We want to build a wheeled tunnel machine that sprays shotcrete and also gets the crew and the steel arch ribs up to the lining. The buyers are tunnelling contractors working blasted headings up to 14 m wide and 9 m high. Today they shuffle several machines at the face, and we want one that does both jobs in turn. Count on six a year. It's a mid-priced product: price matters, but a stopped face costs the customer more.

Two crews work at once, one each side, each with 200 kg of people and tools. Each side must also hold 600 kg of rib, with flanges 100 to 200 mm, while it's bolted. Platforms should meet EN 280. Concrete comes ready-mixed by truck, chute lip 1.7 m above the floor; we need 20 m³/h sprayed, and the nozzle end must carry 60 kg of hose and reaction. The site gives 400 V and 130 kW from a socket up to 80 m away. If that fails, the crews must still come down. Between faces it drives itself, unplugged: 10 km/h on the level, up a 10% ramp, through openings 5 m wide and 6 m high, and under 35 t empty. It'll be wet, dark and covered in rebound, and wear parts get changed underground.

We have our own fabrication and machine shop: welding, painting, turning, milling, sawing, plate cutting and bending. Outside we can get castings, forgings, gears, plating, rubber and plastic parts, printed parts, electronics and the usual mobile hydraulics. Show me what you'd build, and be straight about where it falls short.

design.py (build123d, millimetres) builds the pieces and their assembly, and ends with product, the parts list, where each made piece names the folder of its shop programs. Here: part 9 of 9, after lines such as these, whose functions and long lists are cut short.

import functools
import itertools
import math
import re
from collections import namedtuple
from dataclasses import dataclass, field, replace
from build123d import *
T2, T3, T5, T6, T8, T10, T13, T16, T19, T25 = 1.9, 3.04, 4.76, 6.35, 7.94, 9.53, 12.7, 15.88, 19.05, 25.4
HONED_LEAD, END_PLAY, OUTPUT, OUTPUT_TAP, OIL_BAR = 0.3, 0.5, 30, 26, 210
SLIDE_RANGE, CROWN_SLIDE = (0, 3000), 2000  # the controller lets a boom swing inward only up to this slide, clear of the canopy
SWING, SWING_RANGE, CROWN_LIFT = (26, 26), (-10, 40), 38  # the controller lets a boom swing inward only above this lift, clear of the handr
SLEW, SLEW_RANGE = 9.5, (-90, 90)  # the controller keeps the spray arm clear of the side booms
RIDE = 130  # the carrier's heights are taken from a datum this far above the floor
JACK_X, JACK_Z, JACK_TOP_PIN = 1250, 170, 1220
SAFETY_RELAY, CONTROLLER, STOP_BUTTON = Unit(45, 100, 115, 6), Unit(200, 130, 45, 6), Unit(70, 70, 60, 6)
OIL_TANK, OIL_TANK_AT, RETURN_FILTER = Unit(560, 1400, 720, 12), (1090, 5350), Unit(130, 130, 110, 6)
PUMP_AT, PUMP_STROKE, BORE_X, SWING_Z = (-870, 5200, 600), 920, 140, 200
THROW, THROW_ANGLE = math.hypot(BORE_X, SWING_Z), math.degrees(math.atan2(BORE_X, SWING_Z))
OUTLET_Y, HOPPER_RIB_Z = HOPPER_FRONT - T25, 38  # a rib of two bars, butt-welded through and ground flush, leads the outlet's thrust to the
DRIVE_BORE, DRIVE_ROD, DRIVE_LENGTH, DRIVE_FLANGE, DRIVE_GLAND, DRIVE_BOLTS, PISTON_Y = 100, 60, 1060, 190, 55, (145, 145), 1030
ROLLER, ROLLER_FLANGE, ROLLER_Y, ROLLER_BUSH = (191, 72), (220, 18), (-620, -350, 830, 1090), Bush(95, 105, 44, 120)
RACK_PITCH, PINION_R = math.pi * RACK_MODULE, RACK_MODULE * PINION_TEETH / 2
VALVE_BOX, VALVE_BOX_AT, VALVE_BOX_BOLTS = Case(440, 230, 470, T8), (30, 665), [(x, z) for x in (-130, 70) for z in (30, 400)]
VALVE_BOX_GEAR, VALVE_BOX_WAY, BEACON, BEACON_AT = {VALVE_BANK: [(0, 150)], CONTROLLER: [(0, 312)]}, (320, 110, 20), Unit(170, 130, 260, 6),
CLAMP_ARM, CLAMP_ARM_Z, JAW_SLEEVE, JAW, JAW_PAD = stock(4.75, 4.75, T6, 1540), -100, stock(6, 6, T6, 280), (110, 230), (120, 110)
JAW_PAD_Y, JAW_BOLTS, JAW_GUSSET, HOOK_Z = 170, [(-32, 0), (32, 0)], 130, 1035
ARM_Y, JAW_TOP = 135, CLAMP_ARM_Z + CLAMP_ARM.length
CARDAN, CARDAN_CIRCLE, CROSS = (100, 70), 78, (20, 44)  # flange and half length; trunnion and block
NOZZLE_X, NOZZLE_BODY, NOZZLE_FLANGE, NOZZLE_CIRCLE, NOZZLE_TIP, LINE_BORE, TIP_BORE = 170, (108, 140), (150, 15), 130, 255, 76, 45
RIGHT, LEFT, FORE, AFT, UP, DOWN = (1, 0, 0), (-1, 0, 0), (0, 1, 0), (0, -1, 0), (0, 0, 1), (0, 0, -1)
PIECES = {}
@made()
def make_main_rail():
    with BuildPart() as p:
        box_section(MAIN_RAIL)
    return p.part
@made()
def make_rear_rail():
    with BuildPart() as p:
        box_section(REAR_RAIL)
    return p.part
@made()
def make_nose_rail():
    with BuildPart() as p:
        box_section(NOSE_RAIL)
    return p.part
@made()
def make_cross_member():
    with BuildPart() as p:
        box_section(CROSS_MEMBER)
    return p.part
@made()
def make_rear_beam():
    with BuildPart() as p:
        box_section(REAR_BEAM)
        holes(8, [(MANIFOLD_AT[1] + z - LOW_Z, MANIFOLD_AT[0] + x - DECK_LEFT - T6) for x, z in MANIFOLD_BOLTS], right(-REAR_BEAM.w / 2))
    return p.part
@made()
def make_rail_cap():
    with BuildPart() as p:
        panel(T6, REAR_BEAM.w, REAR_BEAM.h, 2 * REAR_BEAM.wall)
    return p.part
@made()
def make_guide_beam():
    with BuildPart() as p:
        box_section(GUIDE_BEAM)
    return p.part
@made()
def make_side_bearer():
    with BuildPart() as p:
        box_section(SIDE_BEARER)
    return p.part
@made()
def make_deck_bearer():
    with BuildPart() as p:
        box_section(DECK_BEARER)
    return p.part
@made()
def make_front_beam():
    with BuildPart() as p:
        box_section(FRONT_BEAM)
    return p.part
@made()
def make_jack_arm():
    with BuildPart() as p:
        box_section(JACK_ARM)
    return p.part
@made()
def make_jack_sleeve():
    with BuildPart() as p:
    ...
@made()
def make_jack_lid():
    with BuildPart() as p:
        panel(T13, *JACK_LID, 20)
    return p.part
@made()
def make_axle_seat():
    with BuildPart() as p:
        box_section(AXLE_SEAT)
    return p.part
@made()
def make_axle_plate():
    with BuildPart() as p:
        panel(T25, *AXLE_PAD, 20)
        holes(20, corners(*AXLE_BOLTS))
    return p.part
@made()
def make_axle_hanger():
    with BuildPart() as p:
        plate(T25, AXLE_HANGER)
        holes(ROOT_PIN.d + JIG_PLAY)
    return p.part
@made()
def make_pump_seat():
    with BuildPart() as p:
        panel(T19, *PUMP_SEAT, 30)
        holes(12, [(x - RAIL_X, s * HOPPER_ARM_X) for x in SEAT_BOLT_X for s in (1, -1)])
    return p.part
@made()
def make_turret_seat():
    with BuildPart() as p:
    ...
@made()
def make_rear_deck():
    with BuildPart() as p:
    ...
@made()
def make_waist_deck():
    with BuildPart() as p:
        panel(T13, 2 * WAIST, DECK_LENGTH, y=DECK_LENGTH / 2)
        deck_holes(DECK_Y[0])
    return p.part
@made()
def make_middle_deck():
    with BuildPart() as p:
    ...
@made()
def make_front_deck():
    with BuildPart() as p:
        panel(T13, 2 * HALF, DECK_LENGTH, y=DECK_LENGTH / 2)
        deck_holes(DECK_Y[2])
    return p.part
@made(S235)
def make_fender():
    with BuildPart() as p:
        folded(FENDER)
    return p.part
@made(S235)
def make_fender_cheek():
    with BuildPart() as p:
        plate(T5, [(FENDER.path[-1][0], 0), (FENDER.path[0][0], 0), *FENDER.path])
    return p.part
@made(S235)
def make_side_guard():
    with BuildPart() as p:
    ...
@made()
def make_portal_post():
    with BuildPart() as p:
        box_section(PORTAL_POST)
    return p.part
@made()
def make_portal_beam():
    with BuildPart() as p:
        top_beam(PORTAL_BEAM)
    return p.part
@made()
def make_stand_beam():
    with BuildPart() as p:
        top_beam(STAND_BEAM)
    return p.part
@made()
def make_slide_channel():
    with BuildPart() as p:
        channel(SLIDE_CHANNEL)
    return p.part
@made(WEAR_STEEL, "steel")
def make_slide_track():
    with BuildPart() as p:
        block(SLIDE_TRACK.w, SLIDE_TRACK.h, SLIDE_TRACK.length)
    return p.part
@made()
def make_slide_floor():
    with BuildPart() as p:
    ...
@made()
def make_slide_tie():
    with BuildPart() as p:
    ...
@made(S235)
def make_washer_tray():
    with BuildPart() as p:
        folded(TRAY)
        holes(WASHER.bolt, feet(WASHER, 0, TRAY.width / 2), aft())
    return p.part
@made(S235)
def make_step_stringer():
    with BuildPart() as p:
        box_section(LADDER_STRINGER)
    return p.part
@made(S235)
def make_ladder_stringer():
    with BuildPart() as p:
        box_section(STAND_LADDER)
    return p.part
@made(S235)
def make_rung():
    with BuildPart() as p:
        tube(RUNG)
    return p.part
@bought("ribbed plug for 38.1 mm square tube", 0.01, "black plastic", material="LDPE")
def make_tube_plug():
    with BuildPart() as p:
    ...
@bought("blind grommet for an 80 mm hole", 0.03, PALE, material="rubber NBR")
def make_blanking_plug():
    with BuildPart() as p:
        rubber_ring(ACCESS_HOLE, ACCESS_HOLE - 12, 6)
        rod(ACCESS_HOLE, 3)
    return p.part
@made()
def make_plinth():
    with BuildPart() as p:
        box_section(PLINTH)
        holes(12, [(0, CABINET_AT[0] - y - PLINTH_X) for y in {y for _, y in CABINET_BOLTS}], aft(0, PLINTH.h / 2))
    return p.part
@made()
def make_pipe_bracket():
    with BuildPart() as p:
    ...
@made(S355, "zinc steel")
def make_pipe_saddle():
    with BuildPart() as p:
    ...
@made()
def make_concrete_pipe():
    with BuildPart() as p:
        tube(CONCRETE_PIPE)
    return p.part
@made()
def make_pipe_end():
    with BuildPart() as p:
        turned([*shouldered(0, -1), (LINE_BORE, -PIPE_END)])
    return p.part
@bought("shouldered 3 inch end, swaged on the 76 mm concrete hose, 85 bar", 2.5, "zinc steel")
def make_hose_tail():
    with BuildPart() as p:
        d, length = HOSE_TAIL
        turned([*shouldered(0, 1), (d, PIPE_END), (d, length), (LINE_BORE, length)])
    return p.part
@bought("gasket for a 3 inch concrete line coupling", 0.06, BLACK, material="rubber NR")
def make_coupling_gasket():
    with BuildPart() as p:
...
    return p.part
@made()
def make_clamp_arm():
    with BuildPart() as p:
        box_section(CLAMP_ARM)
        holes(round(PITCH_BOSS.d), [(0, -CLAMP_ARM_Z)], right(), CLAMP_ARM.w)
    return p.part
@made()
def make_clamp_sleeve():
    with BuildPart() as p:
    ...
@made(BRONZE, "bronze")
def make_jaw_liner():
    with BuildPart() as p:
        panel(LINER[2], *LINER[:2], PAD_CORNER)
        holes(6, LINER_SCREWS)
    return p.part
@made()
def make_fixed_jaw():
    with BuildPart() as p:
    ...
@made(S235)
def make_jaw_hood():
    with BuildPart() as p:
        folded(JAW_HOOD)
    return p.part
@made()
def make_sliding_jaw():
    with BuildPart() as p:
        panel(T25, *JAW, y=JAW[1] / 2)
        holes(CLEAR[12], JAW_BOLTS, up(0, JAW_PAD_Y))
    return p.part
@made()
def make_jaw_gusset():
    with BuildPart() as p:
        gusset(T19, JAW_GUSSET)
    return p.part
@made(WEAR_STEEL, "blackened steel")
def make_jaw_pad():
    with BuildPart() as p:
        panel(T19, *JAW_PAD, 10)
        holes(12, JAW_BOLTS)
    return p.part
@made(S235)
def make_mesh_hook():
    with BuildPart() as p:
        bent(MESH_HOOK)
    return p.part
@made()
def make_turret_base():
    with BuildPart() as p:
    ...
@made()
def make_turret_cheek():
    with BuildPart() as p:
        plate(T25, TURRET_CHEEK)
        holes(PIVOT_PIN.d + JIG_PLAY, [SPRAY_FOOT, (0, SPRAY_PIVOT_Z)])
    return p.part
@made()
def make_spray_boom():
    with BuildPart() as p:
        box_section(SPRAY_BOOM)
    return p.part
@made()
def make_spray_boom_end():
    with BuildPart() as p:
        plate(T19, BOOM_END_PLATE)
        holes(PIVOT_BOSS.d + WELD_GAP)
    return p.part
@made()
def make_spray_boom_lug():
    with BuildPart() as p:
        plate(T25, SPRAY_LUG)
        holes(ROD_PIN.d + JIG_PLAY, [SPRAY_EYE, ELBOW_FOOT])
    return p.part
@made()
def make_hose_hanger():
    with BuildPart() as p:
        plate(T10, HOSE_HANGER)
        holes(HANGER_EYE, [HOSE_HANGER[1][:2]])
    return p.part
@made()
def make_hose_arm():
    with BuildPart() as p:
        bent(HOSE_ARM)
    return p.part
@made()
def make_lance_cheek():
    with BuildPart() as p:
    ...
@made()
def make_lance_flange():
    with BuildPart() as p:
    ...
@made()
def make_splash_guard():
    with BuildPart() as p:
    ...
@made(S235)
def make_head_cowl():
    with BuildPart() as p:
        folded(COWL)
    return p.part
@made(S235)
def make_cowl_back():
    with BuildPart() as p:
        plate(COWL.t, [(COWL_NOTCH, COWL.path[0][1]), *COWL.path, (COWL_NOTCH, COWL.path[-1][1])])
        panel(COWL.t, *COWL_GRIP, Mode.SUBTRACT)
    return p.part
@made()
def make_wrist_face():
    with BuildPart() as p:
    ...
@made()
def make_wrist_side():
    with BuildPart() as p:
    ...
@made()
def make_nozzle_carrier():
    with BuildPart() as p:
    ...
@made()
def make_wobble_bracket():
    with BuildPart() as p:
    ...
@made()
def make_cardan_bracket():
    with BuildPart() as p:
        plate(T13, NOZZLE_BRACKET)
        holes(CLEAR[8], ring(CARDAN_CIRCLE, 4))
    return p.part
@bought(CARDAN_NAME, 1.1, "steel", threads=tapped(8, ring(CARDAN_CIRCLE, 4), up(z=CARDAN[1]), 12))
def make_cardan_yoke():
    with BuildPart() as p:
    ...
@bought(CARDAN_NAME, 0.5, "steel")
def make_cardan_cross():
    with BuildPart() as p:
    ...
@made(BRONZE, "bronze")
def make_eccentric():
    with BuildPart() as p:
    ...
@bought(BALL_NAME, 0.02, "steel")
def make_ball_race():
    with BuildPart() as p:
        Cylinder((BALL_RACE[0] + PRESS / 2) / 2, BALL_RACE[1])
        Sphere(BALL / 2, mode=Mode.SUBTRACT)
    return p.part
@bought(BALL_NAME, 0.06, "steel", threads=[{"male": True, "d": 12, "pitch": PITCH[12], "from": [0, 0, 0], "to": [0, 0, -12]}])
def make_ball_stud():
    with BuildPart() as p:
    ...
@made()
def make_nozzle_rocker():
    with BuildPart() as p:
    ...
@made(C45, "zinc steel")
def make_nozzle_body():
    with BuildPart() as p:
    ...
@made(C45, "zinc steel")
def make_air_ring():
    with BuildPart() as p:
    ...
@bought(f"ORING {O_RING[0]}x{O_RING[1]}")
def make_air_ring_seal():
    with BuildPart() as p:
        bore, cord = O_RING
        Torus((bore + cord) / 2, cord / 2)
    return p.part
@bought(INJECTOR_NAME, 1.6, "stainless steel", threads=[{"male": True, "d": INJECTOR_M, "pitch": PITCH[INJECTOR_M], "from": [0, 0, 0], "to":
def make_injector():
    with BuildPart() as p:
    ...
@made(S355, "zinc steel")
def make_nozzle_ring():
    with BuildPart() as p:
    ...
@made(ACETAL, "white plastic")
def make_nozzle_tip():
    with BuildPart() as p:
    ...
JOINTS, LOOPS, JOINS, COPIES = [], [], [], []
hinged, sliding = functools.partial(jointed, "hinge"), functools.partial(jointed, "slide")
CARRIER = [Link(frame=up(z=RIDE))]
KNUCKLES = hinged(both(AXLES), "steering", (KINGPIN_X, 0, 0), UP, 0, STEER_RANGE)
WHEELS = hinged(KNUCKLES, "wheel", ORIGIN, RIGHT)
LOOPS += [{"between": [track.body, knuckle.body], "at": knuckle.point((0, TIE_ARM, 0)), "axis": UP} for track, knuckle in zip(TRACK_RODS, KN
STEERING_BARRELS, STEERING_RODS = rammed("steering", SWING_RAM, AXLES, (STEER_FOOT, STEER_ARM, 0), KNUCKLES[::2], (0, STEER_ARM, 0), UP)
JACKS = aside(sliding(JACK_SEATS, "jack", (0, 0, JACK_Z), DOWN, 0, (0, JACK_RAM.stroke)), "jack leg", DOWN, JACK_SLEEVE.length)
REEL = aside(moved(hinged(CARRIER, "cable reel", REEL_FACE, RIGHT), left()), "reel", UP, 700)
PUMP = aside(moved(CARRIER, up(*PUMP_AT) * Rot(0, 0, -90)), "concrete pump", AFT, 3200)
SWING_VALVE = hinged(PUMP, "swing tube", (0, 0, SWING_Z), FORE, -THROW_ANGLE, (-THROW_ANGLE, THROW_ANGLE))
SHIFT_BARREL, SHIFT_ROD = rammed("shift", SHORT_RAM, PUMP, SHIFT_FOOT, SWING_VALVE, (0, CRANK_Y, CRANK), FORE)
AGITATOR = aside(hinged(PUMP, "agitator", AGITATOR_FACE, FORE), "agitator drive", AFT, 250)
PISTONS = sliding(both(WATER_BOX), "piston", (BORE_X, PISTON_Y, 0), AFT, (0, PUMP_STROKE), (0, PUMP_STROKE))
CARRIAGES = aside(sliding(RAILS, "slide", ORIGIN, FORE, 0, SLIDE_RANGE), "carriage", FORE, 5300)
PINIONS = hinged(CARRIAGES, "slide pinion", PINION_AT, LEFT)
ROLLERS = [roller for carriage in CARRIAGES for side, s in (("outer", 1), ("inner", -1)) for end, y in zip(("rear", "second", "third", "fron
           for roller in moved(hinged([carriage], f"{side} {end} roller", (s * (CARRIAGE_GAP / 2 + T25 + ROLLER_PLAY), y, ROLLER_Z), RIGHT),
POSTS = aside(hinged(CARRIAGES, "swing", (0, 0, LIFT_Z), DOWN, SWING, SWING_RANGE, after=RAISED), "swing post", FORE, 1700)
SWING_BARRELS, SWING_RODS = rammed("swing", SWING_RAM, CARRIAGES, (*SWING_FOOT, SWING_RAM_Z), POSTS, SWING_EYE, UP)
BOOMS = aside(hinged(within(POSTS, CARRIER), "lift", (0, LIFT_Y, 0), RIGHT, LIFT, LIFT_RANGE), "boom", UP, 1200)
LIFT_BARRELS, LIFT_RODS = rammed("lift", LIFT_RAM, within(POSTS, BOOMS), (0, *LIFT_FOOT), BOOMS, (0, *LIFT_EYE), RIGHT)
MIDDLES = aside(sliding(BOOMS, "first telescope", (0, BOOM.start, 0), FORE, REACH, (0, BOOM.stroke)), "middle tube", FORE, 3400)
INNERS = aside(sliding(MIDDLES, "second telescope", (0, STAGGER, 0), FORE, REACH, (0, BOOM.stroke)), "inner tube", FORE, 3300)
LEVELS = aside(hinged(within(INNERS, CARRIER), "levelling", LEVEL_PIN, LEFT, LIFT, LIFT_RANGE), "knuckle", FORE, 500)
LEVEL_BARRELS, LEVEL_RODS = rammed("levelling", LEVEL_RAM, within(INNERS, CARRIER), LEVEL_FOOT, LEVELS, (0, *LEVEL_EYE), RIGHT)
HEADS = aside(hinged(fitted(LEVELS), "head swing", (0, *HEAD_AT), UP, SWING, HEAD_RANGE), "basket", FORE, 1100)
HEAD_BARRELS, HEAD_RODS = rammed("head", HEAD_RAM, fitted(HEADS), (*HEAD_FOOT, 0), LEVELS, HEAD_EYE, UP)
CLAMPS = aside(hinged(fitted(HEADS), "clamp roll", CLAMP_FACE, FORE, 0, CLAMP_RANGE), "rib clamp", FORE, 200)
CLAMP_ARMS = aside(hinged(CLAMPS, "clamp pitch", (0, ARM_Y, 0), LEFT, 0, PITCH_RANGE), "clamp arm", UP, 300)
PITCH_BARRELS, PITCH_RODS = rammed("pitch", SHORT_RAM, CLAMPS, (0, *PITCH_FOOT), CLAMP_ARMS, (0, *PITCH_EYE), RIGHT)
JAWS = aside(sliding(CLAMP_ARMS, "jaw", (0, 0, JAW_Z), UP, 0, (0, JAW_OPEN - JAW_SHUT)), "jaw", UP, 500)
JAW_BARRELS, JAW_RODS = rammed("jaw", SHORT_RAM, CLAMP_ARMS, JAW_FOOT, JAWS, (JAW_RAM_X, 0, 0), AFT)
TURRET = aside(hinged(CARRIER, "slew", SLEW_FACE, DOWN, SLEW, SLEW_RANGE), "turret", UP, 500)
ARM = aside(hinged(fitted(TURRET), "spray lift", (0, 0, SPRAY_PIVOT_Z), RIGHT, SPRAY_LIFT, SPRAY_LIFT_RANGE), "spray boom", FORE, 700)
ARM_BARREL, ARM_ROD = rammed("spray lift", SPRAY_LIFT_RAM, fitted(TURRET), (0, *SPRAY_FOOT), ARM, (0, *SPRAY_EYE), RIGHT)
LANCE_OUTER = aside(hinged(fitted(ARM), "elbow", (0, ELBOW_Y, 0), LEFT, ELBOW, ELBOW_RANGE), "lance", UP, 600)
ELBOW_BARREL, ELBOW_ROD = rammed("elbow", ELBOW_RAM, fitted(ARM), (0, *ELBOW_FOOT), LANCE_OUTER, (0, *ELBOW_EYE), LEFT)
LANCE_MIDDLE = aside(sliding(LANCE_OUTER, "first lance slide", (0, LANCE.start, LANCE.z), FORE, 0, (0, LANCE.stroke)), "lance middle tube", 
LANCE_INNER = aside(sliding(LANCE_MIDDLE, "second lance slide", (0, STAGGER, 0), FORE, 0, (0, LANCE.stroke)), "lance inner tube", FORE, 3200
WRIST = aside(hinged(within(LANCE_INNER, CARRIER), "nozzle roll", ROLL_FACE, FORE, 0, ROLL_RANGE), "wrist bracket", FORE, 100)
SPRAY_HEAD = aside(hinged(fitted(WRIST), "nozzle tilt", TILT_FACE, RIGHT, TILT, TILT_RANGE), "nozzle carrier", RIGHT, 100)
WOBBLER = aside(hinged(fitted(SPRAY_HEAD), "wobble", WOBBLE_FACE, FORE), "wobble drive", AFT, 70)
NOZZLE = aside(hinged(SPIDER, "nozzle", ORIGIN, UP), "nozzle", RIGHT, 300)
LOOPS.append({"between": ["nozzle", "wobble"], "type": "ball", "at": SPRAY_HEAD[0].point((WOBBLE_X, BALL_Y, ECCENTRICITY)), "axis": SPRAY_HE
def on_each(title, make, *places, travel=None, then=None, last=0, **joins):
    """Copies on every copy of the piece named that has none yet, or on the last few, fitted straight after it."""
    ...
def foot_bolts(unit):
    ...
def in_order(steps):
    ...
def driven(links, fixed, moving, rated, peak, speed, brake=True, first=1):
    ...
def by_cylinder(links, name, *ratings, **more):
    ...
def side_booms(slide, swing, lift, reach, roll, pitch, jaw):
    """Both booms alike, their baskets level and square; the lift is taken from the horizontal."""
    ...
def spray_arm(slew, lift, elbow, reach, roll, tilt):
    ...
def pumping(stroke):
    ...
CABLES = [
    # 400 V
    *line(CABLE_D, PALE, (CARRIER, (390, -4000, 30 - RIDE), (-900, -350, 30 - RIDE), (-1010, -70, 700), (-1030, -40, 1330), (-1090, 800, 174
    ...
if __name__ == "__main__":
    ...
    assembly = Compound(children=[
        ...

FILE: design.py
        *on_each("Safety relay", make_screw_m6x12, *foot_bolts(SAFETY_RELAY)),  # Screw M6x12
        *on_each("Controller", make_screw_m6x12, *foot_bolts(CONTROLLER), travel=VALVE_BOX.depth + 30),  # Screw M6x12
        *on_each("Emergency stop button", make_screw_m6x16, *foot_bolts(STOP_BUTTON), travel=STOP_BUTTON.h + 40),  # Screw M6x16
        *on_each("Beacon", make_screw_m6x12, *foot_bolts(BEACON)),  # Screw M6x12
        *on_each("Return filter", make_screw_m6x12, *foot_bolts(RETURN_FILTER)),  # Screw M6x12
    ])

    product = {
        "name": "tunnel shotcrete spraying robot with two basket and rib erector booms",
        "yearly": 6,

        "pieces": PIECES,
        "bodies": {body: [c.name for c in COPIES if c.link.body == body] for body in ["carrier", *(joint["moves"] for joint in JOINTS)]},
        "joins": JOINS,  # MAG fillet welds, stitched on the hood; oil tank, hopper, water box and enclosures are seal-welded
        "joints": JOINTS,
        "loops": sorted(LOOPS, key=lambda loop: loop["between"]),
        "couples": [
            *({"follows": roller.body, "drive": roller.tag + "slide", "between": [f"Carriage roller-{k + 1}", f"Slide track-{2 * (k // len(ROLLER_Y)) + 1}"], "friction": True} for k, roller in enumerate(ROLLERS)),
            *({"follows": pinion.body, "drive": pinion.tag + "slide", "ratio": math.degrees(1 / PINION_R), "between": [f"Slide pinion-{k}", f"Slide rack-{k}"]} for k, pinion in enumerate(PINIONS, 1)),
        ],
        "stops": [{"joint": carriage.body, "at": end, "between": [f"Carriage side-{2 * k}", stop]} for k, carriage in enumerate(CARRIAGES, 1) for end, stop in zip(SLIDE_RANGE, (f"Slide tie-{k}", f"Jaw pad-{5 + k}"))],
        "drives": [  # a cylinder's brake is its load-holding valve; its torque varies with its lever, and is at least the rated one against the load
            *driven(CARRIAGES, "Slide drive case", "Slide pinion", 60000, 64000, 200),
            *by_cylinder(POSTS, "Swing", 25000, 35000, 3, first=3),
            *by_cylinder(BOOMS, "Lift", 220000, 240000, 3),
            *by_cylinder(MIDDLES, "Boom first", 60000, 74000, 100),
            *by_cylinder(INNERS, "Boom second", 60000, 74000, 100),
            *by_cylinder(LEVELS, "Level", 30000, 33000, 3),
            *by_cylinder(HEADS, "Head", 19000, 25000, 5),
            *driven(CLAMPS, "Clamp actuator case", "Clamp actuator output", 10000, 12000, 5),
            *by_cylinder(CLAMP_ARMS, "Short", 10000, 12000, 5, first=2),
            *by_cylinder(JAWS, "Short", 30000, 47000, 30, first=4),
            *driven(TURRET, "Slewing drive case", "Slewing drive ring", 15000, 22000, 5),
            *by_cylinder(ARM, "Spray lift", 100000, 130000, 4),
            *by_cylinder(LANCE_OUTER, "Elbow", 47000, 60000, 5),
            *by_cylinder(LANCE_MIDDLE, "Lance first", 20000, 24000, 150),
            *by_cylinder(LANCE_INNER, "Lance second", 20000, 24000, 150),
            *driven(WRIST + SPRAY_HEAD, "Wrist actuator case", "Wrist actuator output", 1000, 1200, 30),
            *driven(WOBBLER, "Wobble motor case", "Wobble motor output", 90, 120, 360, brake=False),
            *by_cylinder(PISTONS, "Pump", 160000, 165000, 290, brake=False),
            *by_cylinder(SWING_VALVE, "Short", 4000, 7400, 280, brake=False),
            *driven(AGITATOR, "Agitator motor case", "Agitator motor output", 600, 800, 150, brake=False),
            *driven(REEL, "Reel drive case", "Reel drive output", 1500, 2200, 120),
            *by_cylinder(JACKS, "Jack", 150000, 165000, 50),
            *by_cylinder(KNUCKLES[::2], "Swing", 12000, 15000, 15),
            # A wheel has its rated torque at 420 bar and 110 cm3, up to 90 degrees a second, where the engine is at full power; it has its top speed at 41 cm3 on the level
            *driven(WHEELS, "Steering knuckle", "Wheel hub", 9500, 11000, 390),  # one motor drives both wheels of an axle through its differential
        ],
        "tools": [
            {"on": "Nozzle tip-1", "at": NOZZLE[0].point((NOZZLE_X, NOZZLE_TIP - CARDAN[1], 0)), "payload_kg": 60},
            *({"on": f"Jaw pad-{k}", "at": clamp.point((0, JAW_SLEEVE.h / 2 + JAW_PAD_Y, JAW_TOP - T19)), "payload_kg": 600} for k, clamp in enumerate(CLAMP_ARMS, 1)),
        ],
        "rolls": {"along": FORE, "wheels": [[c.link.body, c.name] for c in COPIES if c.title in ("Rear tyre", "Tyre")]},
        "carries": [{"on": ["Basket floor-1"], "newtons": 2000}, {"on": ["Basket floor-2"], "newtons": 2000}],
        # 400 V, 250 A from the site: trailing cable, the reel's slip ring, main breaker. Each 400 V cable has three phases and earth;
        #   the earth bar bonds cabinet, cover and frame.
        #   Power pack, 55 kW, 100 A: first contactor, 4 x 35 mm2. Compressor, 75 kW, 135 A: second contactor and soft starter, 4 x 50 mm2.
        #   Fully wound, the trailing cable carries only the power pack: the controller starts the compressor when the reel's encoder shows one layer or less on the drum.
        # 24 V, 40 A from the power supply, or from the batteries and the 55 A alternator while it travels. Each lead has plus, minus and a CAN pair.
        #   Cabinet controller: the four deck valve banks (1.5 A a coil), console, travel pump, washer switch, cooler fan (8 A), floodlights (13 A).
        #   A controller in the spray head's valve box: its valve bank and lamp.
        #   A controller in each slide's valve box: its valve bank, beacon and boom lamp, and over the hose reel the basket station and the valve block for levelling, head swing, roll, pitch and jaw.
        #   Relay board: rear lamps, camera and the coiled service lead.
        # Oil, 210 bar: the power pack's four pumps give up to 140, 110, 30 and 24 L/min (concrete pump, booms, swing tube, agitator), limited to 55 kW together, and to 40 kW while the compressor runs.
        #   Each cylinder and motor has a valve section, whose relief valve is set to the drive's peak, and a twin hose that carries its encoder's lead.
        #   Load-holding valves and spring brakes open only under pressure.
        #   The engine's travel pump drives the wheels. Its service pump charges the brakes and, through the changeover block, feeds every bank but the concrete pump's:
        #   unplugged, or if the site's supply fails, it works both axles' steering, all four jacks, the reel and the three arms, and so lowers the baskets.
        #   Every bank returns through the manifold, the cooler and the filter to the tank. The brake hoses carry the wheel encoders' leads.
        # Stop buttons on cabinet, hopper, console and both baskets lie in series on the safety relay, on the red leads; a basket's loop runs on in four cores of its reeled lead.
        #   The relay drops both contactors, every pilot shut-off valve, the travel pump's enable valve, the fuel solenoid and the spring brakes' release valve.
        # Jack interlock: until the encoders show all four jacks down, the controller keeps slides and lance in, each telescope stage within 100 and the slew within 15 degrees.
        #   While an arm is beyond that, the jacks' valve sections and the travel pump stay shut.
        "cables": CABLES,
        "order": list(in_order(CARRIER[0].steps)),
        "show": [
            {"move": {**{jack.body: JACK_Z + RIDE for jack in JACKS}, **side_booms(0, 0, 12, 0, 0, 0, 100), **spray_arm(-SLEW, 30, 30, 0, 0, -30)}, "seconds": 1.2},
            {"move": {**side_booms(3000, -8, 25, 600, -15, 5, 100), **spray_arm(-30, 25, 20, 600, -70, 10), **pumping(1)}, "seconds": 1.4},
            {"move": {**side_booms(CROWN_SLIDE, -12, CROWN_LIFT, 1200, -30, 0, 100), **spray_arm(-25, 40, 30, 900, -45, 15), "swing tube": 2 * THROW_ANGLE}, "seconds": 0.6},
            {"move": {**side_booms(CROWN_SLIDE, -28, CROWN_LIFT, 1200, 0, 0, 100), **spray_arm(-SLEW, 60, 35, 1400, 0, -10), **pumping(2)}, "seconds": 1.2},
            {"move": {**spray_arm(0, 50, 32, 1400, 25, 0), "swing tube": 0}, "seconds": 0.5},
            {"move": {**spray_arm(15, 25, 20, 1000, 70, 15), **pumping(3)}, "seconds": 1.3},
        ],
        "spec": {
            "grams": 29_900_000,
            "volts": 400,
            "watts": 130_000,
            "use": "vehicle, wet",
            "screws": "class 10.9, set with medium thread lock",  # flanges without pressure, and screws through an enclosure's wall, are set with sealant
            "loads": [{"in": c.name, "bar": OIL_BAR} for c in COPIES if c.title.endswith("cylinder barrel")],
            "flows": [{"of": "concrete", "bar": 52, "in": PUMP[0].point((BORE_X, PISTON_Y / 2, 0)), "out": PUMP[0].point((0, OUTLET_Y, SWING_Z)), "open": {"swing tube": 0}, "bore": 100}],
        },
    }
